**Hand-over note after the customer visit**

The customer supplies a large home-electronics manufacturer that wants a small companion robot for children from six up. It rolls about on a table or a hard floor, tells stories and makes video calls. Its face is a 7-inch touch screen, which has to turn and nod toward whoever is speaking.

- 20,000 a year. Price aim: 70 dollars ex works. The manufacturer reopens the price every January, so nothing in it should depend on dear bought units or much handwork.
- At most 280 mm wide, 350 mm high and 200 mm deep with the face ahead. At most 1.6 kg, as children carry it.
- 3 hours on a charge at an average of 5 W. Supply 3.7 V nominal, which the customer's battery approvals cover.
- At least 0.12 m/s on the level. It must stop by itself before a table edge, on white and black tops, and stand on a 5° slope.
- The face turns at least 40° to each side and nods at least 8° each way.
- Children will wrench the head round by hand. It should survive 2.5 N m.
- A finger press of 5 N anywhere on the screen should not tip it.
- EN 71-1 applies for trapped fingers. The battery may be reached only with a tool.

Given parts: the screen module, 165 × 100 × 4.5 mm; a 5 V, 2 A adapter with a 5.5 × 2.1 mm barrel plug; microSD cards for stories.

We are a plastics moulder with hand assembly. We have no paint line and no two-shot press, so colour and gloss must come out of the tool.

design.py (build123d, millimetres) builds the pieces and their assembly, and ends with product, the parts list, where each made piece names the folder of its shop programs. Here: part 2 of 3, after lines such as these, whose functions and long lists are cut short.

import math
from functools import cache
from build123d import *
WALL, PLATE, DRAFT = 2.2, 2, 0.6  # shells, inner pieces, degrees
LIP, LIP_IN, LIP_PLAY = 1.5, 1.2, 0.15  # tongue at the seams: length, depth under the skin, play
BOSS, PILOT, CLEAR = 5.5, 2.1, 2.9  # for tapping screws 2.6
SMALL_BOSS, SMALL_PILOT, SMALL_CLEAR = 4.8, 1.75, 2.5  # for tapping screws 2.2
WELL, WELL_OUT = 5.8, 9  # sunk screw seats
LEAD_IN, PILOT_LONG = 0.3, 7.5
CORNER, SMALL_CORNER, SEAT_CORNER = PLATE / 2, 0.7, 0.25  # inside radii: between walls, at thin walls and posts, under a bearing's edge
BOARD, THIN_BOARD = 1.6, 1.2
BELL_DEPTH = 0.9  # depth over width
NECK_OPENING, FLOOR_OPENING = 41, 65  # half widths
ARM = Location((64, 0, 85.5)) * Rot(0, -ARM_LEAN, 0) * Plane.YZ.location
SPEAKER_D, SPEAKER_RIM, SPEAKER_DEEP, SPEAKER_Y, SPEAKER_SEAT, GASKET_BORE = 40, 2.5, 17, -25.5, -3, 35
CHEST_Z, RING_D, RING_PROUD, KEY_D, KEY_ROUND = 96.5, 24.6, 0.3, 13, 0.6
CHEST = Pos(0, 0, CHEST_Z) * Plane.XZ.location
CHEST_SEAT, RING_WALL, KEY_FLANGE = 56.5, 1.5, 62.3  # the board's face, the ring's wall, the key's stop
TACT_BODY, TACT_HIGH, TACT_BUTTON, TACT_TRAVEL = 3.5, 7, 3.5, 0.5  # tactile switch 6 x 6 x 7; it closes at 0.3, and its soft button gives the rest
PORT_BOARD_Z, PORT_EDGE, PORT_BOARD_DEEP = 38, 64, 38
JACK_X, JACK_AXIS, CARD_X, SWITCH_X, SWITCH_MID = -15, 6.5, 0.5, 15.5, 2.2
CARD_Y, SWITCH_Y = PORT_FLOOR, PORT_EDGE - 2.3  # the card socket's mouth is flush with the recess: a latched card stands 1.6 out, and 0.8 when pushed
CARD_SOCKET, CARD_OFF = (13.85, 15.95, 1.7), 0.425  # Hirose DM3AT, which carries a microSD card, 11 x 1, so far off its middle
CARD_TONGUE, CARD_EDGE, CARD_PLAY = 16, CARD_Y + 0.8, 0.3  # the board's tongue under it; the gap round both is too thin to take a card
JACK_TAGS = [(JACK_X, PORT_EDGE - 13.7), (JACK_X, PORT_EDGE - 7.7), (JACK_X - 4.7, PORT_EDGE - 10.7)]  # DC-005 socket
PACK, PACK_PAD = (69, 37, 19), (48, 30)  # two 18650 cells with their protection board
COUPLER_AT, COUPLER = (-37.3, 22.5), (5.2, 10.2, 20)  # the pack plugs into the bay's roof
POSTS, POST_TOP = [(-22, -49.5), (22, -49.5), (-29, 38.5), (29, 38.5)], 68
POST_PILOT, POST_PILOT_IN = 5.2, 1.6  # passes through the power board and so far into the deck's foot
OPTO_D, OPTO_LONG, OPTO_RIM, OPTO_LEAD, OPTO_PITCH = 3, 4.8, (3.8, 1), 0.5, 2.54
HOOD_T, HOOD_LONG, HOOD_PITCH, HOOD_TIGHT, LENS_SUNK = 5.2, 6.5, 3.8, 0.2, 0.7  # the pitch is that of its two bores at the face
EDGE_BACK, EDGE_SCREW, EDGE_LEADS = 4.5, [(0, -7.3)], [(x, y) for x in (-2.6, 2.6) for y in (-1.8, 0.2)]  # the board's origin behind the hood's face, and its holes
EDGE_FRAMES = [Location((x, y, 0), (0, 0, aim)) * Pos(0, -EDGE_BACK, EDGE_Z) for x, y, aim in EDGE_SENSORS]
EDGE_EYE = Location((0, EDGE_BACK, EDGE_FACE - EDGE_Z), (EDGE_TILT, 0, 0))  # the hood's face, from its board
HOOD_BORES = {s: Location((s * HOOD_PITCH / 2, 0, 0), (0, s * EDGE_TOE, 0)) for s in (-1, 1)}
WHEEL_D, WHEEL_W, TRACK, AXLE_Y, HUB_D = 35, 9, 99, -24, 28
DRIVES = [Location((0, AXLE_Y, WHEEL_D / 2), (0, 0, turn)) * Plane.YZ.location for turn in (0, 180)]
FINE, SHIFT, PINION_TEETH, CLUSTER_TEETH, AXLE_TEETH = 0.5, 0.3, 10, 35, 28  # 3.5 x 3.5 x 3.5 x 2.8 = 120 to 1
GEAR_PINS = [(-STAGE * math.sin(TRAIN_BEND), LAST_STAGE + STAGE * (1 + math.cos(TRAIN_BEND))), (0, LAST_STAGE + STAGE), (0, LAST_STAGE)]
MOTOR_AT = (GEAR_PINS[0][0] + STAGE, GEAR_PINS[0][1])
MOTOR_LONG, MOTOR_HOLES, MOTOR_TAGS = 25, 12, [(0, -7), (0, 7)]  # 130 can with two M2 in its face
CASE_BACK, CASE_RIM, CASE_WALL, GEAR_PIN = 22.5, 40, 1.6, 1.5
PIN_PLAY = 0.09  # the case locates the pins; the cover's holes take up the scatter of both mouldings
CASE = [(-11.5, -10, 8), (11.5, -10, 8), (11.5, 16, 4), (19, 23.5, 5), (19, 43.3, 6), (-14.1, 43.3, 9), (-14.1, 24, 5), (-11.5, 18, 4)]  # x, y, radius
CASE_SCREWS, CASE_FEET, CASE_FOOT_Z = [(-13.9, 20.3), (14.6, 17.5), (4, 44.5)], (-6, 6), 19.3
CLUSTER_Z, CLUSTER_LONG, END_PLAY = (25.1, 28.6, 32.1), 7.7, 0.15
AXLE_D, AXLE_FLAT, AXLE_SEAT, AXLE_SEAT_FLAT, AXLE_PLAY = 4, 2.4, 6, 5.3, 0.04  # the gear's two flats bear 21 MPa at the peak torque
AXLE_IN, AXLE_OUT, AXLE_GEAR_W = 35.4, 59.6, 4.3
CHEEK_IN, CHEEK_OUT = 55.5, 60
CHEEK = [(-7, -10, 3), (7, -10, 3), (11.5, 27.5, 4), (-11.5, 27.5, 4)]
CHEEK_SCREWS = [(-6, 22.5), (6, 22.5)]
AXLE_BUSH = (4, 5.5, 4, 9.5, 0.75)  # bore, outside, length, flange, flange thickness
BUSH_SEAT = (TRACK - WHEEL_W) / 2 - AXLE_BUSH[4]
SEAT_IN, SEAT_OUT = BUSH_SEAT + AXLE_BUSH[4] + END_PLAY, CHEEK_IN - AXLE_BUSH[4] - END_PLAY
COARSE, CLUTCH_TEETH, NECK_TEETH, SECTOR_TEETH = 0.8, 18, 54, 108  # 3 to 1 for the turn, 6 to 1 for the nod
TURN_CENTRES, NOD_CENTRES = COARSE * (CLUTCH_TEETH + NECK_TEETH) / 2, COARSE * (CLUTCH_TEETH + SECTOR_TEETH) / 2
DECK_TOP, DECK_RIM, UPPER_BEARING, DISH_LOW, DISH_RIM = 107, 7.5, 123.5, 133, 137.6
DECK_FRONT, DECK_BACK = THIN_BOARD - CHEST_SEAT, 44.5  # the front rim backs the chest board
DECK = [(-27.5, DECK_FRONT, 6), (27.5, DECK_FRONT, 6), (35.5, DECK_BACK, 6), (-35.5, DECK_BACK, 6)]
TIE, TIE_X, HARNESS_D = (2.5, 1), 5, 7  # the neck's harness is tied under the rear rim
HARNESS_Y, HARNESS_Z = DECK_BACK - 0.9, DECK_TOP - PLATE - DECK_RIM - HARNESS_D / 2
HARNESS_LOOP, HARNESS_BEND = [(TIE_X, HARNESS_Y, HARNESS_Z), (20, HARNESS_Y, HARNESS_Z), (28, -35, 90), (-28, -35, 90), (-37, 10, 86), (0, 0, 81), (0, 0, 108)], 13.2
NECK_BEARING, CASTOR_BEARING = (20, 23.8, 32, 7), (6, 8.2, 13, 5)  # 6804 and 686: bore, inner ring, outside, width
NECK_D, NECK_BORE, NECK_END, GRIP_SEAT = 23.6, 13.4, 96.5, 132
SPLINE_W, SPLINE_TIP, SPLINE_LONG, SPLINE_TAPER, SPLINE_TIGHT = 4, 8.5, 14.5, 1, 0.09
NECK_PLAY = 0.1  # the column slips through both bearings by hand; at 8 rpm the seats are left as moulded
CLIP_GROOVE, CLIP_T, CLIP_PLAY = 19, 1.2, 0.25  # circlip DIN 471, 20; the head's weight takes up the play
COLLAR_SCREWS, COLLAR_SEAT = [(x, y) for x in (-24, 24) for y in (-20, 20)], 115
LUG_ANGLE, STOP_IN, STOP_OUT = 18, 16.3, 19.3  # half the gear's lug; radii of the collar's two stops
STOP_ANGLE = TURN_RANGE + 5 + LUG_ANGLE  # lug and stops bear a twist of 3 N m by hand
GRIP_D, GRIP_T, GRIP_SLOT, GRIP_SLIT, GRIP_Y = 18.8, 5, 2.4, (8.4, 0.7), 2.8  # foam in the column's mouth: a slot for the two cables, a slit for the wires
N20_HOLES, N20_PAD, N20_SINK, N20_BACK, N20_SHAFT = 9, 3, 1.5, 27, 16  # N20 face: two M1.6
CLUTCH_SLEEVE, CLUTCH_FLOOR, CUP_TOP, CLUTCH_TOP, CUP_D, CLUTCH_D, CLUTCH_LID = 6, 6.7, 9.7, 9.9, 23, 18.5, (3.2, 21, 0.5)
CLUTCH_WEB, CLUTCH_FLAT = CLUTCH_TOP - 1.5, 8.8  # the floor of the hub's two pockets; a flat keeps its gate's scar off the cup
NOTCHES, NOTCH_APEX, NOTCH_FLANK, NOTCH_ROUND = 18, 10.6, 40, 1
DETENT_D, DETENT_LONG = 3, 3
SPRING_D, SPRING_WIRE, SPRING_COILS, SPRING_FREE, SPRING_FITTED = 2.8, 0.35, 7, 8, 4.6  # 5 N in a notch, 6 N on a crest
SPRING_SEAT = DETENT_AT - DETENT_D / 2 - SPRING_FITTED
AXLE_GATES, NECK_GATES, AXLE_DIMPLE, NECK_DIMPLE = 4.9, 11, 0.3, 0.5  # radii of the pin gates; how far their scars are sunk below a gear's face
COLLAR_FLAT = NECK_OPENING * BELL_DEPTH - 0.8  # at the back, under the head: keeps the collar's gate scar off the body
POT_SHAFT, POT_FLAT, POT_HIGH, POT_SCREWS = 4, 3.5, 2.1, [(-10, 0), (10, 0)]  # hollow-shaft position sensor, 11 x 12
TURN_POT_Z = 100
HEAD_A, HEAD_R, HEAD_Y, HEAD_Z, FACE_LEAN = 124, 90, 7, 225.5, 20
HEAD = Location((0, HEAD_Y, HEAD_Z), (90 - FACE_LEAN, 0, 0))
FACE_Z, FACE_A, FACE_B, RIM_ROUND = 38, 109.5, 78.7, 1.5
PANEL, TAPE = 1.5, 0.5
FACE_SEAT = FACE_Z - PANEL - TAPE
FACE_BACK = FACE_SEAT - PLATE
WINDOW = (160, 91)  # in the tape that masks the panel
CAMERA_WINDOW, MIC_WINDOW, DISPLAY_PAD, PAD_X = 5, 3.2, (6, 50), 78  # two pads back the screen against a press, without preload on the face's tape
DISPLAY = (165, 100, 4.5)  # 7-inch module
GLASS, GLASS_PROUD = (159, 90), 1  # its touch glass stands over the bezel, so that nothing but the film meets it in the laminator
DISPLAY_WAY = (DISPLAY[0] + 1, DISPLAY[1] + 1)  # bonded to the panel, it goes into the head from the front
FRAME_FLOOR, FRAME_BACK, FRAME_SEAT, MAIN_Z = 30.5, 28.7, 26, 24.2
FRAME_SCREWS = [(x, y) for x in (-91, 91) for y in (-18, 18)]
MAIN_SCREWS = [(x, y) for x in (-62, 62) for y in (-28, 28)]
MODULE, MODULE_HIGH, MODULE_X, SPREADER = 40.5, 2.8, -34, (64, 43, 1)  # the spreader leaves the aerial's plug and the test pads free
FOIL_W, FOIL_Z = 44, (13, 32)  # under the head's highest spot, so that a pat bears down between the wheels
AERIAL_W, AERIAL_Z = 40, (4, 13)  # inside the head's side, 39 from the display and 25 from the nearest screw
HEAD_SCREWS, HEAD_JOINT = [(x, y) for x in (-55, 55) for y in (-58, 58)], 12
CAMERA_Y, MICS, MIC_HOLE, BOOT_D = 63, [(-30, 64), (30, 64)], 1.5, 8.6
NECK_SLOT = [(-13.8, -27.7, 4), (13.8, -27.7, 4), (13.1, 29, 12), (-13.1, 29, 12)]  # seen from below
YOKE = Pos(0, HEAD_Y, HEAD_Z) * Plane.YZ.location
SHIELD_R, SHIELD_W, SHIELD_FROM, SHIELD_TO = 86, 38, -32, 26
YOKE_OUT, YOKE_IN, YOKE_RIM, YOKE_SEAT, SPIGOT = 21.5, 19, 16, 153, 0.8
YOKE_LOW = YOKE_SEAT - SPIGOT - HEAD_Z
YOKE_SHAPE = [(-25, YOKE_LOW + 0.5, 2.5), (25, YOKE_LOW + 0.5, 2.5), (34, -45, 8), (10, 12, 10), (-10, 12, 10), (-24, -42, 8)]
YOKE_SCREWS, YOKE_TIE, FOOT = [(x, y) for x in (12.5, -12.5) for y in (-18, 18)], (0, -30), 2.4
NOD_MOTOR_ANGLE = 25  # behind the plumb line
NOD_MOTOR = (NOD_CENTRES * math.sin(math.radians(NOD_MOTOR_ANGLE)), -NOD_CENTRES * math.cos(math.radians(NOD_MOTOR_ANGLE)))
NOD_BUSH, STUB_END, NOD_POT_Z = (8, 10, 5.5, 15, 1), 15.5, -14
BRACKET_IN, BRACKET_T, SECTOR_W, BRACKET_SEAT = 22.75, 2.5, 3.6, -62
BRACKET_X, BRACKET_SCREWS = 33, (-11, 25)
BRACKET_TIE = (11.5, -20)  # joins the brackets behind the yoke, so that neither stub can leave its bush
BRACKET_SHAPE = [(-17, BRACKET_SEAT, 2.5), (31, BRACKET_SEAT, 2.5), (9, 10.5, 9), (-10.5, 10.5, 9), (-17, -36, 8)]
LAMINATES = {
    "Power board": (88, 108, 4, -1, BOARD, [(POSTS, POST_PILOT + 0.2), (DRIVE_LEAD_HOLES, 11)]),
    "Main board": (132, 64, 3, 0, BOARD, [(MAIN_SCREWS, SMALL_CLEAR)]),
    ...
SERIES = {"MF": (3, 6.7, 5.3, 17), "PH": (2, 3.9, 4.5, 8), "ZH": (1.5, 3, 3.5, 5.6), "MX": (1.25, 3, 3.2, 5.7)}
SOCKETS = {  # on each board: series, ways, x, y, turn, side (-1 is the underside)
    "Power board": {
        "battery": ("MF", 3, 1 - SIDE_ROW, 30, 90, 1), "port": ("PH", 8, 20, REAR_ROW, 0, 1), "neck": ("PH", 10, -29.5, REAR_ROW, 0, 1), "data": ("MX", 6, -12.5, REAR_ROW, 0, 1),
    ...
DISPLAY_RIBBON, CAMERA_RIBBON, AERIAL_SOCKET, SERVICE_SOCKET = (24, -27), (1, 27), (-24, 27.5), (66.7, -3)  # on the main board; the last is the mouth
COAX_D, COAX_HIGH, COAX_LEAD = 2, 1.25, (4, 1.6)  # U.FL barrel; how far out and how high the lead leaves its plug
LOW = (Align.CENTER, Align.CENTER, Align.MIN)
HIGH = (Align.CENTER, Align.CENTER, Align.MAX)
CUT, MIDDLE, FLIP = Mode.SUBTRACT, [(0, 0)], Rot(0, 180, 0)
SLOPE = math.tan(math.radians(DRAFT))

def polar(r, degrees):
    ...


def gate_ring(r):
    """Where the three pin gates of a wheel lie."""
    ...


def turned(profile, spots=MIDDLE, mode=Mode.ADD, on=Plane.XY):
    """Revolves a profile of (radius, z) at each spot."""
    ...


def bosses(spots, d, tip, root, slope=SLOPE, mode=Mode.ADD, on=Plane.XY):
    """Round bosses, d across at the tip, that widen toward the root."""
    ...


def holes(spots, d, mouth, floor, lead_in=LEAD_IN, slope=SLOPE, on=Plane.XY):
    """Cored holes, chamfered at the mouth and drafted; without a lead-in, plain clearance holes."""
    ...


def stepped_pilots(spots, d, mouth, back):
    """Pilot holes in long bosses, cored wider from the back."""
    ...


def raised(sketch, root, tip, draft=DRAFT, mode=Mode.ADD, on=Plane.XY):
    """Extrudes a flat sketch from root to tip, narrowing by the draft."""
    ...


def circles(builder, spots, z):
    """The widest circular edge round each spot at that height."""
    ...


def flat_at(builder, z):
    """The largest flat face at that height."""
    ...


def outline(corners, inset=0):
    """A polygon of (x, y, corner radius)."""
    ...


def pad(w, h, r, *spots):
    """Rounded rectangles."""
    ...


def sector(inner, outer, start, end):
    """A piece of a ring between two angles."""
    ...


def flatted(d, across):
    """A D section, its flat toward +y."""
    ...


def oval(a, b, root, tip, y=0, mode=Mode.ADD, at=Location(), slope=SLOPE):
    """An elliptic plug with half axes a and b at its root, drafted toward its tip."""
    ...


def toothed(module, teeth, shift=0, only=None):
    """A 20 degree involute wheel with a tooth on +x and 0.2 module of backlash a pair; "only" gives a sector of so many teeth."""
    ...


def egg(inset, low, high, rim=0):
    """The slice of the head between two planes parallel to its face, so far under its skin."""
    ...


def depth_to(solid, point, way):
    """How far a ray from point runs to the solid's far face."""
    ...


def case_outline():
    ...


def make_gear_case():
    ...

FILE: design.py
def make_gear_cover():
    top = CASE_RIM + PLATE
    with BuildPart() as cover:
        raised(outline(CASE, CASE_WALL + LIP_PLAY), CASE_RIM, CASE_RIM - 1.2, 5)  # pilot lip
        raised(outline(CASE, CASE_WALL + LIP_PLAY + 1.2), CASE_RIM, CASE_RIM - 1.2, 0, CUT)
        raised(pad(30, 20, 0, (0, -4)), CASE_RIM, CASE_RIM - 1.2, 0, CUT)  # room for the axle gear
        raised(case_outline(), CASE_RIM, top, 0)
        bosses(GEAR_PINS, 3.5, top + 0.9, top)
        for pin, z in zip(GEAR_PINS[:2], CLUSTER_Z):
            bosses([pin], 3.5, z + CLUSTER_LONG + END_PLAY, CASE_RIM)
            holes([pin], GEAR_PIN + PIN_PLAY, z + CLUSTER_LONG + END_PLAY, top - 0.1, 0.15, 0)
        holes(GEAR_PINS[2:], GEAR_PIN + PIN_PLAY, CASE_RIM, top - 0.1, 0.15, 0)
        bosses(MIDDLE, AXLE_BUSH[3], BUSH_SEAT, top)
        holes(MIDDLE, AXLE_BUSH[1] - 0.08, BUSH_SEAT, CASE_RIM, slope=0)
        bosses(CHEEK_SCREWS, BOSS, CHEEK_IN + SPIGOT, top)
        holes(CHEEK_SCREWS, PILOT, CHEEK_IN + SPIGOT, top)
        holes(CASE_SCREWS, SMALL_CLEAR, top, CASE_RIM, 0)
    return cover.part


def make_axle_cheek():
    web = CHEEK_IN + SPIGOT + 1.6
    with BuildPart() as cheek:
        raised(outline(CHEEK), CHEEK_IN, CHEEK_OUT)
        raised(outline(CHEEK, 1.6), CHEEK_OUT, web, mode=CUT)
        bosses(MIDDLE, AXLE_BUSH[1] + 3.5, CHEEK_OUT, web)
        holes(MIDDLE, AXLE_BUSH[1] - 0.08, CHEEK_IN, CHEEK_OUT, slope=0)
        holes(CHEEK_SCREWS, BOSS + 0.15, CHEEK_IN, CHEEK_IN + SPIGOT)
        holes(CHEEK_SCREWS, CLEAR, CHEEK_IN, web, 0)
    return cheek.part


def make_motor_pinion():
    with BuildPart() as pinion:
        extrude(toothed(FINE, PINION_TEETH, SHIFT), 4.5)
        holes(MIDDLE, 1.98, 0, 4.5, 0.2, 0)  # the knurl of the motor's shaft cuts into it
    return pinion.part


def make_cluster_gear():
    with BuildPart() as gear:
        raised(toothed(FINE, CLUSTER_TEETH, -SHIFT), 0.2, 2.7, 0)
        raised(toothed(FINE, PINION_TEETH, SHIFT), 2.7, CLUSTER_LONG, 0)
        bosses(MIDDLE, 3.5, 0, 0.2)
        holes(MIDDLE, GEAR_PIN + 0.11, 0, CLUSTER_LONG, 0.2, 0)
    return gear.part


def make_axle_gear():
    with BuildPart() as gear:
        extrude(toothed(FINE, AXLE_TEETH, -SHIFT), AXLE_GEAR_W)
        with BuildSketch():
            Circle((AXLE_D - AXLE_PLAY - 0.06) / 2)
            Rectangle(AXLE_D, AXLE_FLAT - 0.06, mode=Mode.INTERSECT)
        extrude(amount=AXLE_GEAR_W, mode=CUT)
        chamfer(gear.faces().sort_by(Axis.Z)[-1].inner_wires()[0].edges(), 0.2)
        turned([(3.7, AXLE_GEAR_W), (5, AXLE_GEAR_W), (4.9, 2.1), (3.8, 2.1)], mode=CUT)
        holes(gate_ring(AXLE_GATES), 1.4, 0, AXLE_DIMPLE, 0)  # on the free face, outside the post's track
    return gear.part


def axle_profile():
    """Radius and z, from the gear's end to the outer journal's."""
    r, seat, c = (AXLE_D - AXLE_PLAY) / 2, AXLE_SEAT / 2, LEAD_IN
    a, b, end = SEAT_IN - AXLE_IN, SEAT_OUT - AXLE_IN, AXLE_OUT - AXLE_IN
    return [(r - c, 0), (r, c), (r, a), (seat - c, a), (seat, a + c), (seat, b - c), (seat - c, b), (r, b), (r, end - c), (r - c, end)]


def axle_flats():
    """Height over the axis, start and end of the gear's two flats and the wheel's one."""
    return [*[(side * AXLE_FLAT / 2, 0, AXLE_GEAR_W) for side in (1, -1)], (AXLE_SEAT_FLAT - AXLE_SEAT / 2, SEAT_IN - AXLE_IN, SEAT_OUT - AXLE_IN)]


def make_axle():
    with BuildPart() as axle:
        turned([(0, 0), *axle_profile(), (0, AXLE_OUT - AXLE_IN)])
        for high, start, end in axle_flats():
            raised(pad(6, 2, 0, (0, high + math.copysign(1, high))), start, end, 0, CUT)
    return axle.part


def hub_rim():
    """The rim with the toothed bead that keys the tyre."""
    with BuildPart() as rim:
        for side in (1, -1):
            bosses(MIDDLE, HUB_D, side * WHEEL_W / 2, 0, 3 * SLOPE)
        with PolarLocations(HUB_D / 2, 12):
            Box(2, 3.5, PLATE)
    return rim.part


def make_wheel_hub():
    with BuildPart() as hub:
        add(hub_rim())
        for side in (1, -1):
            turned([(4.9, side * WHEEL_W / 2), (HUB_D / 2 - 1.7, side * WHEEL_W / 2), (HUB_D / 2 - 1.9, side), (5.1, side)], mode=CUT)
            raised(flatted(AXLE_SEAT, AXLE_SEAT_FLAT), side * WHEEL_W / 2, 0, mode=CUT)  # 0.09 tight in the middle
        turned([(0, -WHEEL_W / 2), (AXLE_SEAT / 2 + LEAD_IN, -WHEEL_W / 2), (0, (AXLE_SEAT - WHEEL_W) / 2 + LEAD_IN)], mode=CUT)
    return hub.part


def make_tyre():
    with BuildPart() as tyre:
        Cylinder(WHEEL_D / 2, WHEEL_W)
        fillet(tyre.edges().filter_by(GeomType.CIRCLE), 2.6)
        add(hub_rim(), mode=CUT)
    return tyre.part


# Neck


def n20_seat(x, y, face):
    """Cuts the N20's face pattern into a pad whose gear side lies at z = face."""
    screws = [(x + s * N20_HOLES / 2, y) for s in (-1, 1)]
    holes([(x, y)], 4.2, face - N20_PAD, face)
    holes(screws, 1.8, face, face - N20_PAD, 0)
    raised(pad(N20_HOLES + 3.6, 3.6, 1.7, (x, y)), face, face - N20_SINK, 0, CUT)


def make_neck_deck():
    _, _, outside, width = NECK_BEARING
    under, foot, sensor = DECK_TOP - PLATE, POST_TOP + BOARD, [(0, -TURN_CENTRES)]
    pot_screws = [(x, y - TURN_CENTRES) for x, y in POT_SCREWS]
    socket, tongue = foot + POST_PILOT_IN + 0.2, CHEST_Z - KEY_D / 2
    with BuildPart() as deck:
        raised(outline(DECK), DECK_TOP, under - DECK_RIM)
        raised(outline(DECK, 1.6), under - DECK_RIM, under, mode=CUT)
        fillet(flat_at(deck, under).edges(), CORNER)
        raised(pad(16, 1.4, 0, (0, DECK_FRONT + 0.85)), under - DECK_RIM, tongue)  # a braced tongue backs the chest board behind the key
        raised(pad(1.4, 6, 0, (-6, DECK_FRONT + 4), (6, DECK_FRONT + 4)), under, tongue + 1)
        raised(pad(TIE[0] + 1, 2, 0.3, (TIE_X, DECK_BACK - 2.7)), DECK_TOP, under - CORNER, 0, CUT)
        turned([(0, foot), (4.2, foot), (4.7, under), (0, under)], POSTS)
        turned([(0, socket + PILOT_LONG), (2.3, socket + PILOT_LONG), (2.9, DECK_TOP), (0, DECK_TOP)], POSTS, CUT)
        holes(POSTS, POST_PILOT + 0.15, foot, socket)
        holes(POSTS, PILOT, socket, socket + PILOT_LONG + 0.5)
        bosses(MIDDLE, outside + 2 * PLATE, DECK_TOP - width - PLATE, under)
        fillet(circles(deck, MIDDLE, under), CORNER)
        holes(MIDDLE, outside + 0.1, DECK_TOP, DECK_TOP - width)  # bearing 6804
        fillet(circles(deck, MIDDLE, DECK_TOP - width), SEAT_CORNER)
        holes(MIDDLE, outside - 3, DECK_TOP, DECK_TOP - width - PLATE, 0)
        raised(pad(16, 13, 2, (0, TURN_CENTRES)), under, DECK_TOP - N20_PAD)
        n20_seat(0, TURN_CENTRES, DECK_TOP)
        bosses(sensor, 7.6, TURN_POT_Z + 1, under)
        holes(sensor, POT_SHAFT + 0.4, DECK_TOP, TURN_POT_Z)
        bosses(pot_screws, SMALL_BOSS, TURN_POT_Z, under)
        holes(pot_screws, SMALL_PILOT, TURN_POT_Z, DECK_TOP)
        bosses(COLLAR_SCREWS, WELL_OUT, COLLAR_SEAT + SPIGOT, DECK_TOP)
        fillet(circles(deck, COLLAR_SCREWS, DECK_TOP), SMALL_CORNER)
        bosses(COLLAR_SCREWS, WELL, COLLAR_SEAT - PLATE, under, mode=CUT)
        holes(COLLAR_SCREWS, BOSS + 0.15, COLLAR_SEAT + SPIGOT, COLLAR_SEAT)
        holes(COLLAR_SCREWS, CLEAR, COLLAR_SEAT, under, 0)
    return deck.part


def dish(under):
    """The collar's hollow, so far under its surface, as radius and z."""
    return [(15, DISH_LOW - under), (NECK_OPENING, DISH_RIM - under)]


def make_neck_collar():
    _, _, outside, width = NECK_BEARING
    sensor = [(0, -TURN_CENTRES)]
    with BuildPart() as collar:
        turned([(0, DISH_LOW - PLATE), *dish(PLATE), (NECK_OPENING, DISH_RIM + 1), (0, DISH_RIM + 1)])
        oval(NECK_OPENING - 0.3, NECK_OPENING * BELL_DEPTH - 0.3, DISH_LOW - 3, DISH_RIM + 2, mode=Mode.INTERSECT)
        split(bisect_by=Plane.XZ.offset(-COLLAR_FLAT))
        bosses(MIDDLE, outside + 3.6, UPPER_BEARING, DISH_LOW)
        fillet(collar.edges().filter_by(GeomType.CIRCLE).filter_by_position(Axis.Z, DISH_LOW - PLATE, DISH_LOW - 1), CORNER)
        bosses(COLLAR_SCREWS, BOSS, COLLAR_SEAT, DISH_RIM)
        bosses(sensor, BOSS + 0.5, DECK_TOP + 7.3, DISH_RIM)  # the sensor gear's upper bearing
        for side in (1, -1):
            raised(sector(STOP_IN, STOP_OUT, side * STOP_ANGLE, side * (STOP_ANGLE + 30)), DISH_LOW, UPPER_BEARING - 5)
        turned([(0, DISH_LOW), *dish(0), (NECK_OPENING, DISH_RIM + 2), (0, DISH_RIM + 2)], mode=CUT)
        holes(MIDDLE, outside + 0.1, UPPER_BEARING, UPPER_BEARING + width + 0.1, 0.2)  # bearing 6804
        fillet(circles(collar, MIDDLE, UPPER_BEARING + width + 0.1), SEAT_CORNER)
        holes(MIDDLE, NECK_D + 2.4, DISH_LOW, UPPER_BEARING, 0)
        holes(COLLAR_SCREWS, PILOT, COLLAR_SEAT, DISH_LOW + 0.5)
        holes(sensor, 3.25, DECK_TOP + 7.3, DISH_LOW)
    return collar.part


def splines(more):
    """The two splines' section at their wide end, with so much more on flanks and tips."""
    return pad(2.8 + 2 * more, SPLINE_W + 2 * more, 0, *[(s * (SPLINE_TIP + 1.4), 0) for s in (1, -1)])


def make_neck_column():
    bore, _, _, width = NECK_BEARING
    r, groove, shoulder = (bore - NECK_PLAY) / 2, DECK_TOP - width - CLIP_PLAY, UPPER_BEARING + width
    screws, axis = [(x, HEAD_Y + y) for x, y in YOKE_SCREWS], [(HEAD_Y, HEAD_Z)]
    front, back = (HEAD_Y + SHIELD_R * math.sin(math.radians(a)) for a in (SHIELD_FROM, SHIELD_TO))
    with BuildPart() as column:
        raised(pad(SHIELD_W, back - front, 5, (0, (front + back) / 2)), YOKE_SEAT + 8, DISH_RIM, 0)
        bosses(axis, 2 * SHIELD_R, -SHIELD_W, SHIELD_W, 0, Mode.INTERSECT, Plane.YZ)  # the shield behind the head's slot
        turned([(0, NECK_END), (r - 0.6, NECK_END), (r, NECK_END + 0.6), (r, groove - CLIP_T - 0.1), (CLIP_GROOVE / 2, groove - CLIP_T - 0.1), (CLIP_GROOVE / 2, groove),
                (r, groove), (r, shoulder), (NECK_D / 2, shoulder), (NECK_D / 2 + 0.2, YOKE_SEAT - 6), (0, YOKE_SEAT - 6)])  # seats for two 6804 and a circlip DIN 471
        bosses(axis, 2 * (SHIELD_R - FOOT), -SHIELD_W, SHIELD_W, 0, CUT, Plane.YZ)
        raised(splines((DECK_TOP - NECK_END) * math.tan(math.radians(SPLINE_TAPER)) - SPLINE_TIGHT / 2), NECK_END, DECK_TOP + SPLINE_LONG + 0.7, SPLINE_TAPER, CUT)
        with BuildPart() as posts:
            bosses(screws, BOSS, YOKE_SEAT, DISH_RIM)
            raised(pad(2.6, 2 * YOKE_SCREWS[1][1], 0, *[(x, HEAD_Y) for x, _ in YOKE_SCREWS[::2]]), DISH_RIM, YOKE_SEAT - 1.2)
            bosses(axis, 2 * SHIELD_R - FOOT, -SHIELD_W, SHIELD_W, 0, Mode.INTERSECT, Plane.YZ)
        bosses(MIDDLE, NECK_BORE, NECK_END, GRIP_SEAT, mode=CUT)  # cable way
        turned([(0, GRIP_SEAT), (NECK_BORE / 2 + 2.2, GRIP_SEAT), (NECK_BORE / 2 + 2.6, YOKE_SEAT), (0, YOKE_SEAT)], mode=CUT)
        holes(screws, PILOT, YOKE_SEAT, YOKE_SEAT - 9)
    return column.part


def make_cable_grip():
    with BuildPart() as foam:
        with BuildSketch():
            Circle(GRIP_D / 2)
            add(pad(GRIP_SLOT, GRIP_D, 0, (0, GRIP_Y - GRIP_D / 2)), mode=CUT)
            add(pad(*GRIP_SLIT, 0, (0, GRIP_Y)), mode=CUT)
        extrude(amount=GRIP_T)
    return foam.part


def make_neck_gear():
    bore, long = NECK_BEARING[0], UPPER_BEARING - DECK_TOP
    with BuildPart() as wedges:
        raised(splines(0), 0, SPLINE_LONG, SPLINE_TAPER)
        chamfer(wedges.edges().group_by(Axis.Z)[-1], 0.6)
    with BuildPart() as gear:
        raised(toothed(COARSE, NECK_TEETH), 0.6, 5, 0)
        bosses(MIDDLE, 36.6, 2.8, 5, mode=CUT)
        bosses(MIDDLE, NECK_D - 0.2, long, 0)  # spaces the two inner rings
        raised(sector(11, STOP_OUT, -LUG_ANGLE, LUG_ANGLE), 2.8, long - 1)  # stop lug, cored from above
        raised(sector(12.5, STOP_OUT - 2.2, -10, 10), long - 1, 3.2, mode=CUT)
        holes(MIDDLE, bore + 0.45, long, 0)
        add(wedges.part)
        holes(gate_ring(NECK_GATES), 3, 0, NECK_DIMPLE, 0)
    return gear.part


def make_sensor_gear():
    journal = TURN_POT_Z + 0.5 - DECK_TOP
    with BuildPart() as gear:
        raised(toothed(COARSE, CLUTCH_TEETH), 0.4, 5.2, 0)
        bosses(MIDDLE, 9, 2.4, 5.2, mode=CUT)
        turned([(0, journal), (2.03, journal), (2.1, 0.05), (3.5, 0.05), (3.5, 0.5), (2.1, 0.5), (2, 7), (1.5, 7), (1.47, 9.7), (1.2, 10), (0, 10)])
        raised(flatted(POT_SHAFT, POT_FLAT), journal, journal - 4.5)
        chamfer(gear.edges().group_by(Axis.Z)[0], LEAD_IN)
    return gear.part


def make_clutch_pinion():
    half = 180 / NOTCHES
    crest = NOTCH_APEX * math.cos(math.radians(NOTCH_FLANK)) / math.cos(math.radians(NOTCH_FLANK - half))
    with BuildPart() as pinion:
        raised(toothed(COARSE, CLUTCH_TEETH), 0.2, CLUTCH_FLOOR - 1.2, 0)
        bosses(MIDDLE, CUP_D, CLUTCH_FLOOR - 1.2, CUP_TOP)
        with BuildSketch(Plane.XY.offset(CLUTCH_FLOOR)) as cup:
            Polygon(*[polar(crest if k % 2 else NOTCH_APEX, k * half) for k in range(2 * NOTCHES)], align=None)
            fillet(cup.vertices(), NOTCH_ROUND)
        extrude(amount=CUP_TOP, mode=CUT)
        holes(MIDDLE, CLUTCH_SLEEVE + 0.3, CLUTCH_FLOOR, 0)
    return pinion.part


def make_clutch_hub():
    slot = DETENT_D + 0.15
    with BuildPart() as hub:
        bosses(MIDDLE, CLUTCH_D, CLUTCH_FLOOR + END_PLAY, CLUTCH_TOP)
        chamfer(hub.edges().group_by(Axis.Z)[0], LEAD_IN)
        raised(pad(CLUTCH_D, slot, 0.3, *[(s * (SPRING_SEAT + CLUTCH_D / 2), 0) for s in (1, -1)]), CLUTCH_FLOOR, CLUTCH_TOP, mode=CUT)  # each guides a spring and a roller
        with BuildSketch() as cores:
            Circle(CLUTCH_D / 2 - 1.6)
            Rectangle(CLUTCH_D, slot + 3.2, mode=CUT)
            Circle(CLUTCH_SLEEVE / 2 + 0.8, mode=CUT)
            fillet(cores.vertices(), 0.6)
        raised(cores.sketch, CLUTCH_TOP, CLUTCH_WEB, 0, CUT)
        raised(pad(CLUTCH_D, 2, 0, (0, CLUTCH_FLAT + 1)), CLUTCH_FLOOR, CLUTCH_TOP, 0, CUT)
        turned([(0, 0.3), (CLUTCH_SLEEVE / 2 - LEAD_IN, 0.3), (CLUTCH_SLEEVE / 2, 0.6), (CLUTCH_SLEEVE / 2 + 0.08, CLUTCH_FLOOR + END_PLAY), (0, CLUTCH_FLOOR + END_PLAY)])
        extrude(flatted(2.94, 2.44), CLUTCH_TOP, mode=CUT)  # pressed on the N20's D shaft, 3 and 2.5 over the flat
        turned([(0, 0.3), (1.75, 0.3), (0, 2.05)], mode=CUT)
    return hub.part

def make_clutch_spring():
    with BuildPart() as spring:
        Cylinder(SPRING_D / 2, SPRING_FITTED, align=LOW)
        holes(MIDDLE, SPRING_D - 2 * SPRING_WIRE, 0, SPRING_FITTED, 0)
    return spring.part


def make_clutch_lid():
    bore, outside, thick = CLUTCH_LID
    with BuildPart() as lid:
        Cylinder(outside / 2, thick, align=LOW)
        holes(MIDDLE, bore, 0, thick, 0)
    return lid.part


# Nod


def yoke_cheek(side):
    """What both cheeks share: a ribbed tray with a foot and a seat for the bush."""
    screws = [(y, x) for x, y in YOKE_SCREWS if x * side > 0]
    raised(outline(YOKE_SHAPE), side * YOKE_RIM, side * YOKE_OUT)
    raised(outline(YOKE_SHAPE, 1.8), side * YOKE_RIM, side * YOKE_IN, mode=CUT)
    raised(pad(44, SPIGOT + FOOT, 0.5, (0, YOKE_LOW + (SPIGOT + FOOT) / 2 + 0.08)), side * (YOKE_OUT - 0.5), side * (YOKE_SCREWS[0][0] - 4))
    holes(screws, BOSS + 0.15, -YOKE_LOW, -YOKE_LOW - SPIGOT, on=Plane.XZ)
    holes(screws, CLEAR, -YOKE_LOW, -YOKE_LOW - SPIGOT - FOOT - 1, 0, on=Plane.XZ)
    bosses(MIDDLE, NOD_BUSH[1] + 4, side * (YOKE_OUT - 5), side * YOKE_IN)
    holes(MIDDLE, NOD_BUSH[1] - 0.08, side * YOKE_OUT, side * YOKE_RIM, slope=0)


def make_right_yoke():
    with BuildPart() as cheek:
        yoke_cheek(1)
        raised(pad(15, 12, 2, NOD_MOTOR), YOKE_IN, YOKE_OUT - N20_PAD)
        n20_seat(*NOD_MOTOR, YOKE_OUT)
        bosses([YOKE_TIE], BOSS + 0.5, 0, YOKE_IN)
        stepped_pilots([YOKE_TIE], PILOT, 0, YOKE_OUT)
    return cheek.part


def make_left_yoke():
    with BuildPart() as cheek:
        yoke_cheek(-1)
        bosses(POT_SCREWS, SMALL_BOSS, NOD_POT_Z, -YOKE_OUT + 0.3, 0)
        holes(POT_SCREWS, SMALL_PILOT, NOD_POT_Z, -YOKE_OUT)
        bosses([YOKE_TIE], WELL_OUT, 0, -YOKE_IN)
        bosses([YOKE_TIE], WELL, -PLATE, -YOKE_OUT, mode=CUT)
        holes([YOKE_TIE], CLEAR, 0, -PLATE, 0)
    return cheek.part


def head_bracket(side):
    """What both brackets share: a ribbed arm with a foot and a hollow stub shaft."""
    inner, web, end = side * BRACKET_IN, side * (BRACKET_IN + BRACKET_T), side * STUB_END
    screws, r = [(y, side * BRACKET_X) for y in BRACKET_SCREWS], NOD_BUSH[0] / 2 - 0.07
    raised(outline(BRACKET_SHAPE), inner, inner + side * 5.5)
    raised(outline(BRACKET_SHAPE, 1.8), inner + side * 5.5, web, mode=CUT)
    raised(pad(44, SPIGOT + FOOT, 0.5, (sum(BRACKET_SCREWS) / 2, BRACKET_SEAT + (FOOT - SPIGOT) / 2 + 0.08)), inner, side * (BRACKET_X + 4))
    holes(screws, BOSS + 0.15, SPIGOT - BRACKET_SEAT, -BRACKET_SEAT, on=Plane.XZ)
    holes(screws, CLEAR, -BRACKET_SEAT, -BRACKET_SEAT - FOOT - 1, 0, on=Plane.XZ)
    turned([(0, inner), (r, inner), (r - 0.07, end + side * 0.5), (r - 0.5, end), (0, end)])
    holes(MIDDLE, 4, web, end + side * 2)


def make_sector_bracket():
    with BuildPart() as bracket:
        with BuildSketch(Plane.XY.offset(BRACKET_IN)):
            add(toothed(COARSE, SECTOR_TEETH, only=11), rotation=NOD_MOTOR_ANGLE + FACE_LEAN - 180)
            add(outline(BRACKET_SHAPE, 1), mode=CUT)
        extrude(amount=SECTOR_W)
        bosses(MIDDLE, COARSE * SECTOR_TEETH - 7, BRACKET_IN + BRACKET_T, BRACKET_IN + SECTOR_W, mode=CUT)
        head_bracket(1)
        bosses([BRACKET_TIE], BOSS + 0.5, 0, BRACKET_IN)
        stepped_pilots([BRACKET_TIE], PILOT, 0, BRACKET_IN + BRACKET_T)
    return bracket.part


def make_plain_bracket():
    with BuildPart() as bracket:
        head_bracket(-1)
        raised(flatted(POT_SHAFT, POT_FLAT), -STUB_END, NOD_POT_Z + 4)
        chamfer(bracket.edges().group_by(Axis.Z)[-1], LEAD_IN)
        bosses([BRACKET_TIE], WELL_OUT, 0, -BRACKET_IN)
        bosses([BRACKET_TIE], WELL, -PLATE, -BRACKET_IN - BRACKET_T, mode=CUT)
        holes([BRACKET_TIE], CLEAR, 0, -PLATE, 0)
    return bracket.part


# Head


def neck_slot():
    raised(outline(NECK_SLOT), DISH_LOW, YOKE_SEAT, 0, CUT, Plane(HEAD.inverse()))


def make_head_front():
    with BuildPart() as shell:
        add(egg(0, 0, FACE_Z, RIM_ROUND))  # the seam lies on the head's widest line
        add(egg(LIP_IN, -LIP, 1))
        add(egg(WALL, -LIP - 1, FACE_BACK, CORNER), mode=CUT)
        oval(FACE_A + 0.25, FACE_B + 0.25, FACE_Z + 1, FACE_SEAT, mode=CUT)
        raised(pad(*DISPLAY_WAY, 1.5), FACE_SEAT + 0.2, FACE_BACK - 0.2, 0, CUT)
        raised(pad(*[side + 2 * LEAD_IN for side in DISPLAY_WAY], 1.5 + LEAD_IN), FACE_SEAT, FACE_SEAT - 2 * LEAD_IN, 45, CUT)  # lead-in
        bosses(HEAD_SCREWS, BOSS, HEAD_JOINT, FACE_BACK + 1)
        holes(HEAD_SCREWS, PILOT, HEAD_JOINT, FACE_BACK)
        bosses(FRAME_SCREWS, BOSS, FRAME_SEAT, FACE_BACK + 1)
        holes(FRAME_SCREWS, PILOT, FRAME_SEAT, FACE_BACK)
        bosses(MICS, BOOT_D + 2.6, FACE_BACK - 3, FACE_BACK + 1)
        holes(MICS, BOOT_D - 0.2, FACE_BACK - 3, FACE_BACK)
        holes(MICS, 2, FACE_BACK, FACE_SEAT, 0)
        raised(pad(9, 1.2, 0, (0, CAMERA_Y - 5), (0, CAMERA_Y + 5)), FACE_BACK + 1, FACE_BACK - 2.5)
        holes([(0, CAMERA_Y)], 6.3, FACE_BACK - 0.1, FACE_SEAT)
        neck_slot()
    return shell.part


def louvres():
    return pad(44, 2, 0.9, *[(0, y) for y in range(-10, 26, 5)])


def make_head_bowl():
    lower, upper = BRACKET_SCREWS
    feet = [(s * BRACKET_X, y) for s in (1, -1) for y in BRACKET_SCREWS]
    with BuildPart() as inside:
        bosses(HEAD_SCREWS, WELL_OUT, HEAD_JOINT + SPIGOT, -HEAD_R)
        bosses(feet, BOSS, BRACKET_SEAT, -HEAD_R)
        raised(pad(18, 1.6, 0, *feet), -HEAD_R, BRACKET_SEAT - SPIGOT)  # gussets under the brackets' feet
        raised(pad(1.6, upper - lower, 0, *[(s * BRACKET_X, (upper + lower) / 2) for s in (1, -1)]), -HEAD_R, BRACKET_SEAT - PLATE)
        add(egg(WALL / 2, -HEAD_R, FACE_BACK), mode=Mode.INTERSECT)
    with BuildPart() as bowl:
        add(egg(0, -HEAD_R - 1, 0))
        add(egg(LIP_IN - LIP_PLAY, -LIP - LIP_PLAY, 1), mode=CUT)
        add(egg(WALL, -HEAD_R, 2), mode=CUT)
        add(inside.part)
        bosses(HEAD_SCREWS, WELL, HEAD_JOINT - PLATE, -HEAD_R, mode=CUT)
        holes(HEAD_SCREWS, BOSS + 0.3, HEAD_JOINT + SPIGOT, HEAD_JOINT)
        holes(HEAD_SCREWS, CLEAR, HEAD_JOINT, 0, 0)
        for spot in feet:
            holes([spot], PILOT, BRACKET_SEAT, 0.5 - depth_to(egg(WALL, -HEAD_R, 2), (*spot, 0), (0, 0, -1)))
        raised(louvres(), -HEAD_R - 1, 12 - HEAD_R, mode=CUT)
        neck_slot()
    return bowl.part


def make_face_panel():
    with BuildPart() as panel:
        with BuildSketch():
            Ellipse(FACE_A, FACE_B)
            with Locations(*MICS):
                Circle(MIC_HOLE / 2, mode=CUT)
        extrude(amount=PANEL)
    return panel.part


def make_face_tape():
    with BuildPart() as tape:
        with BuildSketch():
            Ellipse(FACE_A, FACE_B)
            RectangleRounded(*WINDOW, 1, mode=CUT)
            with Locations(*MICS):
                Circle(MIC_WINDOW / 2, mode=CUT)
            with Locations((0, CAMERA_Y)):
                Circle(CAMERA_WINDOW / 2, mode=CUT)
        extrude(amount=TAPE)
    return tape.part


def make_display_pad():
    with BuildPart() as foam:
        raised(pad(*DISPLAY_PAD, 2), 0, FACE_SEAT - DISPLAY[2] - FRAME_FLOOR, 0)
    return foam.part


def make_display_frame():
    w, h = DISPLAY_WAY
    with BuildPart() as frame:
        with BuildSketch(Plane.XY.offset(FRAME_BACK)):
            RectangleRounded(w + 3.2, h + 3.2, 2.8)
            add(pad(2 * FRAME_SCREWS[-1][0] + 12, 12, 5, *[(0, y) for _, y in FRAME_SCREWS[:2]]))
            add(pad(7, 20, 2, (0, CAMERA_Y - 8)))  # tongue behind the camera
            add(pad(20, 4, 1.5, (-DISPLAY_RIBBON[0], -39)), mode=CUT)
            add(pad(44, 40, 4, (-28, 0), (28, 0)), mode=CUT)
        extrude(amount=FRAME_FLOOR - FRAME_BACK)
        raised(pad(w + 3.2, h + 3.2, 2.8), FRAME_FLOOR, FACE_BACK - 0.3)
        raised(pad(w + 0.1, h + 0.1, 1.2), FACE_BACK - 0.3, FRAME_FLOOR, mode=CUT)
        raised(pad(140, 1.2, 0, (0, -46), (0, 49)), FRAME_BACK, FRAME_BACK - 2.5)
        bosses(FRAME_SCREWS, WELL_OUT, FRAME_SEAT - PLATE, FRAME_BACK)
        holes(FRAME_SCREWS, WELL + 0.1, FRAME_FLOOR, FRAME_SEAT)
        holes(FRAME_SCREWS, CLEAR, FRAME_SEAT, FRAME_SEAT - PLATE, 0)
        bosses(MAIN_SCREWS, SMALL_BOSS, MAIN_Z, FRAME_BACK)
        holes(MAIN_SCREWS, SMALL_PILOT, MAIN_Z, FRAME_FLOOR)
    return frame.part


def make_microphone_boot():
    with BuildPart() as boot:
        turned([(1, 0), (BOOT_D / 2 - LEAD_IN, 0), (BOOT_D / 2, -LEAD_IN), (BOOT_D / 2, -3.6), (2.9, -3.6), (2.9, -1), (1, -1)])  # grips a capsule of 6
    return boot.part


def make_heat_spreader():
    with BuildPart() as plate:
        raised(pad(*SPREADER[:2], 3), 0, SPREADER[2], 0)
    return plate.part


# Circuit boards, bare


def board_outline(name):
    w, h, r, y, *_ = LAMINATES[name]
    with BuildSketch() as shape:
        add(pad(w, h, r, (0, y)))
        if name == "Port board":
            add(pad(CARD_TONGUE, 2 * (CARD_EDGE - PORT_EDGE), 0, (CARD_X, PORT_EDGE)))
            fillet(shape.vertices().filter_by_position(Axis.X, CARD_X - CARD_TONGUE, CARD_X + CARD_TONGUE), 0.6)
    return shape.sketch


def laminate(name):
    *_, thick, drilled = LAMINATES[name]
    with BuildPart() as board:
        raised(board_outline(name), 0, thick, 0)
        for spots, d in drilled:
            holes(spots, d, 0, thick, 0)
    return board.part


def make_power_board():
    return laminate("Power board")


def make_main_board():
    return laminate("Main board")


def make_port_board():
    with BuildPart() as board:
        add(laminate("Port board"))
        raised(pad(3, 1, 0.45, *JACK_TAGS[:2]), 0, BOARD, 0, CUT)
        raised(pad(1, 3, 0.45, JACK_TAGS[2]), 0, BOARD, 0, CUT)
        holes([(SWITCH_X + s * 4.1, SWITCH_Y) for s in (1, -1)], 1.5, 0, BOARD, 0)  # the switch's lugs
    return board.part


def make_chest_board():
    return laminate("Chest board")


def make_encoder_board():
    return laminate("Encoder board")


def make_angle_board():
    return laminate("Angle board")


def make_edge_board():
    return laminate("Edge board")


# Bought parts


@cache
def make_screw(d, length, head, high, point):
    """Pan head with a cross recess."""
    with BuildPart() as screw:
        turned([(0, -length), (d / 2 - point / 2, -length), (d / 2, point - length), (d / 2, 0), (head / 2, 0), (head / 2, 0.55 * high), (head / 3, high), (0, high)])
        with Locations(Pos(0, 0, high), Location((0, 0, high), (0, 0, 90))):
            Box(0.55 * head, 0.14 * head, high, mode=CUT)
    return screw.part


def make_door_screw():
    with BuildPart() as screw:
        turned([(0, -8), (0.2, -8), (1.1, -6.5), (1.1, -0.95), (1.9, -0.15), (1.9, 0), (0, 0)])
        with Locations(Pos(), Rot(0, 0, 90)):
            Box(2, 0.5, 1.4, mode=CUT)
    return screw.part


def make_ring(bore, outside, width, edge=0.1):
    """A washer, a magnet or one ring of a bearing."""
    with BuildPart() as ring:
        Cylinder(outside / 2, width, align=LOW)
        chamfer(ring.edges().filter_by(GeomType.CIRCLE), edge)
        holes(MIDDLE, bore, 0, width, 0)
    return ring.part


def make_pin(d, length, edge=None):
    with BuildPart() as pin:
        Cylinder(d / 2, length, align=LOW)
        chamfer(pin.edges().filter_by(GeomType.CIRCLE), edge or d / 10)
    return pin.part


def make_bush(bore, outside, length, flange, thick):
    with BuildPart() as bush:
        turned([(bore / 2, thick), (flange / 2, thick), (flange / 2, 0), (outside / 2, 0), (outside / 2, thick - length + 0.5), (outside / 2 - 0.3, thick - length), (bore / 2, thick - length)])
    return bush.part


def make_circlip():
    inner = CLIP_GROOVE / 2
    with BuildPart() as ring:
        with BuildSketch():
            with Locations((0, 0.5)):
                Circle(inner + 2.1)
            add(pad(4, 8, 0, (-3.8, -10), (3.8, -10)))
            Circle(inner + 4, mode=Mode.INTERSECT)
            Circle(inner, mode=CUT)
            add(pad(3.6, 10, 0, (0, -10)), mode=CUT)
            with Locations((-3.8, -10.9), (3.8, -10.9)):
                Circle(1, mode=CUT)
        extrude(amount=CLIP_T)
    return ring.part


def make_wheel_motor():
    with BuildPart() as motor:
        with BuildSketch():
            Circle(10.05)
            Rectangle(15.1, 21, mode=Mode.INTERSECT)
        extrude(amount=-MOTOR_LONG)
        bosses(MIDDLE, 6.15, -MOTOR_LONG - 1, 1.6, 0)
        raised(pad(1.4, 0.4, 0, *MOTOR_TAGS), -MOTOR_LONG, -MOTOR_LONG - 3, 0)
        holes(MIDDLE, 2.06, 2, -MOTOR_LONG - 2, 0)
        holes([(0, s * MOTOR_HOLES / 2) for s in (-1, 1)], 2, 0, -3.5, 0)
    return motor.part


def make_n20_motor():
    with BuildPart() as motor:
        Box(12, 10, 1.5, align=HIGH)
        raised(pad(12, 10, 0), -8, -9, 0)
        bosses([(4.9, -3.9), (-4.9, 3.9)], 2, -1, -8.5, 0)
        bosses([(-1.8, -1.8)], 5.8, -5, -8.2, 0)  # a middle gear
        bosses(MIDDLE, 4, 0, 0.8, 0)
        holes(MIDDLE, 3.06, 2, -2, 0)
        holes([(s * N20_HOLES / 2, 0) for s in (-1, 1)], 1.6, 0, -2, 0)
        with BuildSketch(Plane.XY.offset(-9)):
            Circle(6)
            Rectangle(13, 10, mode=Mode.INTERSECT)
        extrude(amount=-15)
        bosses(MIDDLE, 5, -24, -25, 0)
        raised(pad(0.4, 1.8, 0, (-4, 0), (4, 0)), -24, -N20_BACK, 0)
    return motor.part


def make_n20_shaft():
    with BuildPart() as shaft:
        turned([(0, -4.5), (3.6, -4.5), (3.6, -1.7), (1.5, -1.7), (1.5, N20_SHAFT), (0, N20_SHAFT)])
        raised(pad(4, 2, 0, (0, 2)), 1, N20_SHAFT, 0, CUT)
    return shaft.part


def make_pot_body():
    with BuildPart() as body:
        raised(pad(11, 12, 1), 0, POT_HIGH, 0)
        holes(MIDDLE, 6.1, 0, POT_HIGH, 0)
        holes(MIDDLE, 8.1, 0.55, POT_HIGH - 0.55, 0)
    return body.part


def make_pot_rotor():
    with BuildPart() as rotor:
        turned([(0, 0.2), (3, 0.2), (3, 0.6), (4, 0.6), (4, POT_HIGH - 0.6), (3, POT_HIGH - 0.6), (3, POT_HIGH), (0, POT_HIGH)])
        extrude(flatted(POT_SHAFT, POT_FLAT), POT_HIGH, mode=CUT)
    return rotor.part


def make_speaker():
    r = SPEAKER_D / 2
    with BuildPart() as speaker:
        turned([(0, -2.5), (4, -3), (6.5, -5), (r - 5, -1.2), (r - 3.7, -0.4), (r - 2.4, -1.2), (r - 2.4, 0), (r, 0), (r, -SPEAKER_RIM), (r - 2, -SPEAKER_RIM),
                (r - 6, -9), (11, -9), (11, 1 - SPEAKER_DEEP), (10, -SPEAKER_DEEP), (0, -SPEAKER_DEEP)])
        raised(pad(10, 5, 0, (0, -15)), -8, -9.5, 0)  # terminals
    return speaker.part


def make_battery():
    long, wide, high = PACK
    with BuildPart() as pack:
        with BuildSketch(Plane.YZ):
            with Locations((0, high / 2)):
                RectangleRounded(wide, high, 8)
        extrude(amount=long / 2, both=True)
    return pack.part


def make_coupler():
    """A flange under the panel, two latch arms over it, and a plug in each end."""
    thick, half, end = COUPLER[0], COUPLER[1] / 2, COUPLER[2] / 2
    side = [(half, -end), (half, -2), (half + 1.2, -2), (half + 1.2, -PLATE / 2), (half, -PLATE / 2), (half, 0.5), (3.9, 0.5), (3.9, 7), (half - 0.2, 1.15), (half + 0.6, 1.15), (4.3, end)]
    with BuildPart() as coupler:
        with BuildSketch(Plane.YZ):
            Polygon(*side, *[(-y, z) for y, z in reversed(side)], align=None)
        extrude(amount=thick / 2, both=True)
    return coupler.part


def make_retainer():
    with BuildPart() as washer:
        turned([(1.48, 1), (3, 0), (4.4, 0), (4.85, 0.7), (4.65, 0.7), (4.3, 0.2), (3.1, 0.2), (1.48, 1.25)])
    return washer.part


def opto_case(side):
    """A T-1 case in that bore of the hood, from the board; its two leads are formed to the lean."""
    (rim, rim_t), r, back, place = OPTO_RIM, OPTO_D / 2, LENS_SUNK + OPTO_LONG, EDGE_EYE * HOOD_BORES[side]
    with BuildPart() as case:
        with Locations(place * Pos(0, 0, LENS_SUNK + r)):
            Sphere(r, arc_size2=0, align=HIGH)
        turned([(0, LENS_SUNK + r), (r, LENS_SUNK + r), (r, back - rim_t), (rim / 2, back - rim_t), (rim / 2, back), (0, back)], on=Plane(place))
        for s, (x, y) in zip((-1, 1), [hole for hole in EDGE_LEADS if hole[0] * side > 0]):
            root, run = at(place, 0, s * OPTO_PITCH / 2, back - rim_t / 2), way(place)
            bend = Vector(x, y, root.Z + (y - root.Y) * run.Z / run.Y)
            with BuildLine():
                FilletPolyline(root, bend, (x, y, THIN_BOARD + 0.8), radius=2 * OPTO_LEAD)
            with BuildSketch(Plane(root, z_dir=bend - root)):
                Circle(OPTO_LEAD / 2)
            sweep()
    return case.part


def make_edge_emitter():
    return opto_case(-1)


def make_edge_sensor():
    return opto_case(1)


def make_cable_tie():
    """Drawn tight round the harness and the deck's rear rim."""
    wide, thick = TIE
    r, top = HARNESS_D / 2, DECK_TOP + 0.02
    with BuildSketch() as held:
        Polygon((HARNESS_Y - r, HARNESS_Z), (HARNESS_Y + r, HARNESS_Z), (DECK_BACK + 0.02, top), (DECK_BACK - 1.72, top), align=None)
        with Locations((HARNESS_Y, HARNESS_Z)):
            Circle(r)
    with BuildPart() as tie:
        with BuildSketch(Plane.YZ):
            add(held.sketch)
            offset(amount=thick)
            add(held.sketch, mode=CUT)
        extrude(amount=wide / 2, both=True)
        raised(pad(4.7, 5, 0.5, (0, DECK_BACK)), top, top + 3.6, 0)
    return tie.part


def make_display():
    w, h, thick = DISPLAY
    with BuildPart() as display:
        raised(pad(w, h, 1), 0, thick - GLASS_PROUD, 0)
        raised(pad(*GLASS, 1), thick - GLASS_PROUD, thick, 0)
    return display.part


def make_tact_switch():
    with BuildPart() as body:
        Box(6, 6, TACT_BODY, align=LOW)
        raised(pad(9, 0.7, 0, (0, -2.25), (0, 2.25)), 0, 0.3, 0)
        holes(MIDDLE, TACT_BUTTON + 0.2, TACT_BODY, TACT_BODY - 1.3, 0)
    return body.part


def make_slide_switch():
    with BuildPart() as body:
        Box(8.6, 4.5, 2 * SWITCH_MID, align=LOW)
        with Locations((0, 2.25, SWITCH_MID)):
            Box(4.1, 2, 1.7, mode=CUT)
    return body.part


def make_block(w, d, h, r=0):
    with BuildPart() as block:
        raised(pad(w, d, r), 0, h, 0)
    return block.part


def make_jack():
    with BuildPart() as jack:
        raised(pad(9, 3.5, 0, (0, -1.75)), 0, 11, 0)
        raised(pad(9, 14.5, 0, (0, -7.25)), 0, JACK_AXIS, 0)
        bosses([(0, JACK_AXIS)], 8, 0, 14.5, 0, on=Plane.XZ)
        turned([(0, 0), (3.2, 0), (3.2, 9.5), (1, 9.5), (1, 1.5), (0, 1)], [(0, JACK_AXIS)], CUT, Plane.XZ)
    return jack.part


def make_card_socket():
    wide, long, high = CARD_SOCKET
    with BuildPart() as socket:
        raised(pad(wide, long, 0, (0, -long / 2)), 0, high, 0)
        raised(pad(11.2, 14.4, 0, (CARD_OFF, -7.2)), 0.4, 1.5, 0, CUT)
    return socket.part


def make_service_socket():
    """USB Micro-B, with its mouth at the origin."""
    with BuildPart() as socket:
        raised(pad(5, 7.5, 0, (-2.5, 0)), 0, 2.45, 0)
        raised(pad(3.5, 6.9, 0, (-1.75, 0)), 0.3, 2.15, 0, CUT)
        raised(pad(2.7, 5, 0, (-2.15, 0)), 1.3, 1.9, 0)  # tongue
    return socket.part


def make_aerial_socket():
    with BuildPart() as socket:
        Box(2.6, 2.6, 0.35, align=LOW)
        add(make_pin(COAX_D, COAX_HIGH))
    return socket.part


def make_aerial_plug():
    out, high = COAX_LEAD
    with BuildPart() as plug:
        bosses(MIDDLE, COAX_D + 0.9, 0.35, high + 0.8, 0)
        raised(pad(out, 1.6, 0, (-out / 2, 0)), high - 0.8, high + 0.8, 0)  # crimped on the lead
        holes(MIDDLE, COAX_D - 0.06, 0.35, COAX_HIGH + 0.1, 0)  # its sprung skirt grips the barrel
    return plug.part


@cache
def make_plug(series, ways):
    """A header with its keyed plug pushed home."""
    pitch, extra, wide, high = SERIES[series]
    long = pitch * (ways - 1) + extra
    with BuildPart() as plug:
        Box(long, wide, 0.74 * high, align=LOW)
        Box(long - 0.8, wide - 1, high, align=LOW)
        raised(pad(0.8, 1, 0, (0, wide / 2 - 0.5)), 0, high, 0)  # key
    return plug.part


def make_camera():
    base = FACE_BACK - FRAME_FLOOR - 0.05
    with BuildPart() as camera:
        Box(8.5, 8.5, base, align=LOW)
        turned([(0, base), (3, base), (3, base + 1.9), (1.8, base + 1.9), (1, base + 1.4), (0, base + 1.5)])
    return camera.part


def make_microphone():
    with BuildPart() as capsule:
        Cylinder(3, 2.7, align=HIGH)
        fillet(capsule.edges().filter_by(GeomType.CIRCLE), 0.2)
        holes(MIDDLE, 0.8, 0, -0.5, 0)
        bosses([(-1.1, 0), (1.1, 0)], 1.3, -2.9, -2.7, 0)
    return capsule.part


def lining(sketch, low, high):
    """A foil stuck inside the head front."""
    with BuildPart() as foil:
        raised(sketch, low, high, 0)
        add(egg(WALL + 0.05, 0, FACE_BACK), mode=Mode.INTERSECT)
        add(egg(WALL + 0.35, 0, FACE_BACK), mode=CUT)
    return foil.part


def make_touch_foil():
    return lining(pad(FOIL_W, 30, 0, (0, HEAD_R - 10)), *FOIL_Z)


def make_aerial():
    return lining(pad(30, AERIAL_W, 0, (HEAD_A - 10, 0)), *AERIAL_Z)


# Where the sub-assemblies stand

TURN_DRIVE, NOD_DRIVE = Pos(0, TURN_CENTRES, DECK_TOP), YOKE * Pos(*NOD_MOTOR, YOKE_OUT)
ARMS = [ARM, Rot(0, 0, 180) * ARM]
SPEAKERS = [arm * Pos(0, SPEAKER_Y, SPEAKER_SEAT) for arm in ARMS]
BRACKETS = HEAD * Plane.YZ.location
BOARDS = {  # underside of each board, and its thickness
    "Power board-1": (Pos(0, 0, POST_TOP), BOARD),
    "Main board-1": (HEAD * Pos(0, 0, MAIN_Z) * FLIP, BOARD),
    "Port board-1": (Pos(0, 0, PORT_BOARD_Z), BOARD),
    "Chest board-1": (CHEST * Pos(0, 0, CHEST_SEAT - THIN_BOARD), THIN_BOARD),
    **{f"Encoder board-{k}": (drive * Pos(*MOTOR_AT, CASE_BACK - MOTOR_LONG - 1) * FLIP, THIN_BOARD) for k, drive in enumerate(DRIVES, 1)},
    "Angle board-1": (Pos(0, -TURN_CENTRES, TURN_POT_Z) * FLIP, THIN_BOARD),
    "Angle board-2": (YOKE * Pos(0, 0, NOD_POT_Z), THIN_BOARD),
    **{f"Edge board-{k}": (frame, THIN_BOARD) for k, frame in enumerate(EDGE_FRAMES, 1)},
}


def on_board(board, x=0, y=0, turn=0, side=1):
    place, thick = BOARDS[board]
    return place * Location((x, y, thick * (side > 0)), (0, 0, turn)) * (Pos() if side > 0 else FLIP)


def list_plugs():
    """Each connector's copy, place and height, by board and use."""
    found = {}
    for board in BOARDS:
        for use, (series, ways, *where) in SOCKETS[board[:-2]].items():
            kind = f"Plug {series}{ways}"
            number = 1 + sum(copy.startswith(kind) for copy, _, _ in found.values())
            found[board, use] = f"{kind}-{number}", on_board(board, *where), SERIES[series][3]
    return found


PLUGS = list_plugs()


def plugs(series, ways):
    return [place * make_plug(series, ways) for copy, place, _ in PLUGS.values() if copy.startswith(f"Plug {series}{ways}")]


def plugs_on(board, side=None):
    return [copy for (owner, use), (copy, _, _) in PLUGS.items() if owner == board and side in (None, SOCKETS[board[:-2]][use][-1])]


def at(frame, x=0, y=0, z=0):
    return (frame * Pos(x, y, z)).position


def way(frame, x=0, y=0, z=1):
    return at(frame, x, y, z) - at(frame)


def into(board, use, run, pin=0):
    """The last two points of a lead: so far over its plug, and the plug; a single wire ends at its pin, so far from the middle."""
    _, place, high = PLUGS[board, use]
    return at(place, pin, 0, high + run), at(place, pin, 0, high)


def wires(series, ways):
    """The pins of a plug, from its middle, with the colours of their wires."""
    return [((k - (ways - 1) / 2) * SERIES[series][0], colour) for k, colour in enumerate(["red", "black", "white", "yellow"][:ways])]


def lead(d, colour, *stops):
    """A cable along corner points, each rounded to 3.3 diameters; a body's name, or a wider radius, holds for the points after it."""
    points, body, radius = [], "body", 0
    for stop in stops:
        if isinstance(stop, str):
            body = stop
        elif isinstance(stop, (int, float)):
            radius = stop
        else:
            points.append((body, Vector(stop), max(radius, 3.3 * d)))
    runs = [(b[1] - a[1]).normalized() for a, b in zip(points, points[1:])]
    through = [(*points[0][:2], runs[0])]
    for (body, corner, radius), before, after in zip(points[1:], runs, runs[1:]):
        back = radius * math.tan(math.radians(before.get_angle(after)) / 2)
        for point, run in ((corner - before * back, before), (corner + after * back, after)):
            if (point - through[-1][1]).dot(run) > 0.3 and (point - points[-1][1]).length > 1:
                through.append((body, point, run))
    through.append((*points[-1][:2], runs[-1]))
    return {"d": d, "finish": f"{colour} plastic", "through": [[body, [round(v, 2) for v in p], [round(v, 3) for v in run]] for body, p, run in through]}


def round_edge(use, x, y, low, run, pin=0):
    """The end of a lead that rises from low beside the power board, at x and y, and arches over into its plug."""
    over, plug = into("Power board-1", use, run, pin)
    return (x, y, low), (x, y, over.Z), over, plug


def harness(across, along, grip):
    """One strand of the neck's harness, so far off its middle: from the tie, round the free loop and up the column to its place in the grip."""
    corners = [Vector(p) for p in HARNESS_LOOP]
    runs = [(b - a).normalized() for a, b in zip(corners, corners[1:])]
    off = Vector(0, across, along)
    points = [corners[0] + off]
    for corner, before, after in zip(corners[1:], runs, runs[1:] + runs[-1:]):
        mitre = (before + after).normalized()
        off -= before * (off.dot(mitre) / before.dot(mitre))
        points.append(corner + off)
    return points[0], HARNESS_BEND, *points[1:-1], 0, "neck", points[-1], (*grip, GRIP_SEAT - 2)


def copies(piece, count, lot=1):
    """The names of so many copies; lot 2 gives the next so many."""
    return [f"{piece}-{count * (lot - 1) + k + 1}" for k in range(count)]


def put(what, source=None, travel=30):
    step = {"put": [what] if isinstance(what, str) else what}
    return step if source is None else {**step, "from": list(source), "travel": travel}


def group(name, steps, source=None, travel=30):
    return [{"group": name, "steps": steps}, put("@" + name, source, travel)]


if __name__ == "__main__":
    screw, long_screw, small_screw = make_screw(2.6, 8, 4.9, 2.15, 2.1), make_screw(2.6, 12, 4.9, 2.15, 2.1), make_screw(2.2, 6.5, 4.2, 1.8, 1.8)
    motor_screw, n20_screw, door_screw = make_screw(2, 4, 4, 1.6, 0.3), make_screw(1.6, 3, 3.2, 1.3, 0.2), make_door_screw()
    case, cover, cheek, axle, hub, tyre = make_gear_case(), make_gear_cover(), make_axle_cheek(), make_axle(), make_wheel_hub(), make_tyre()
    pinion, cluster, axle_gear, gear_pin = make_motor_pinion(), make_cluster_gear(), make_axle_gear(), make_pin(GEAR_PIN, 18)
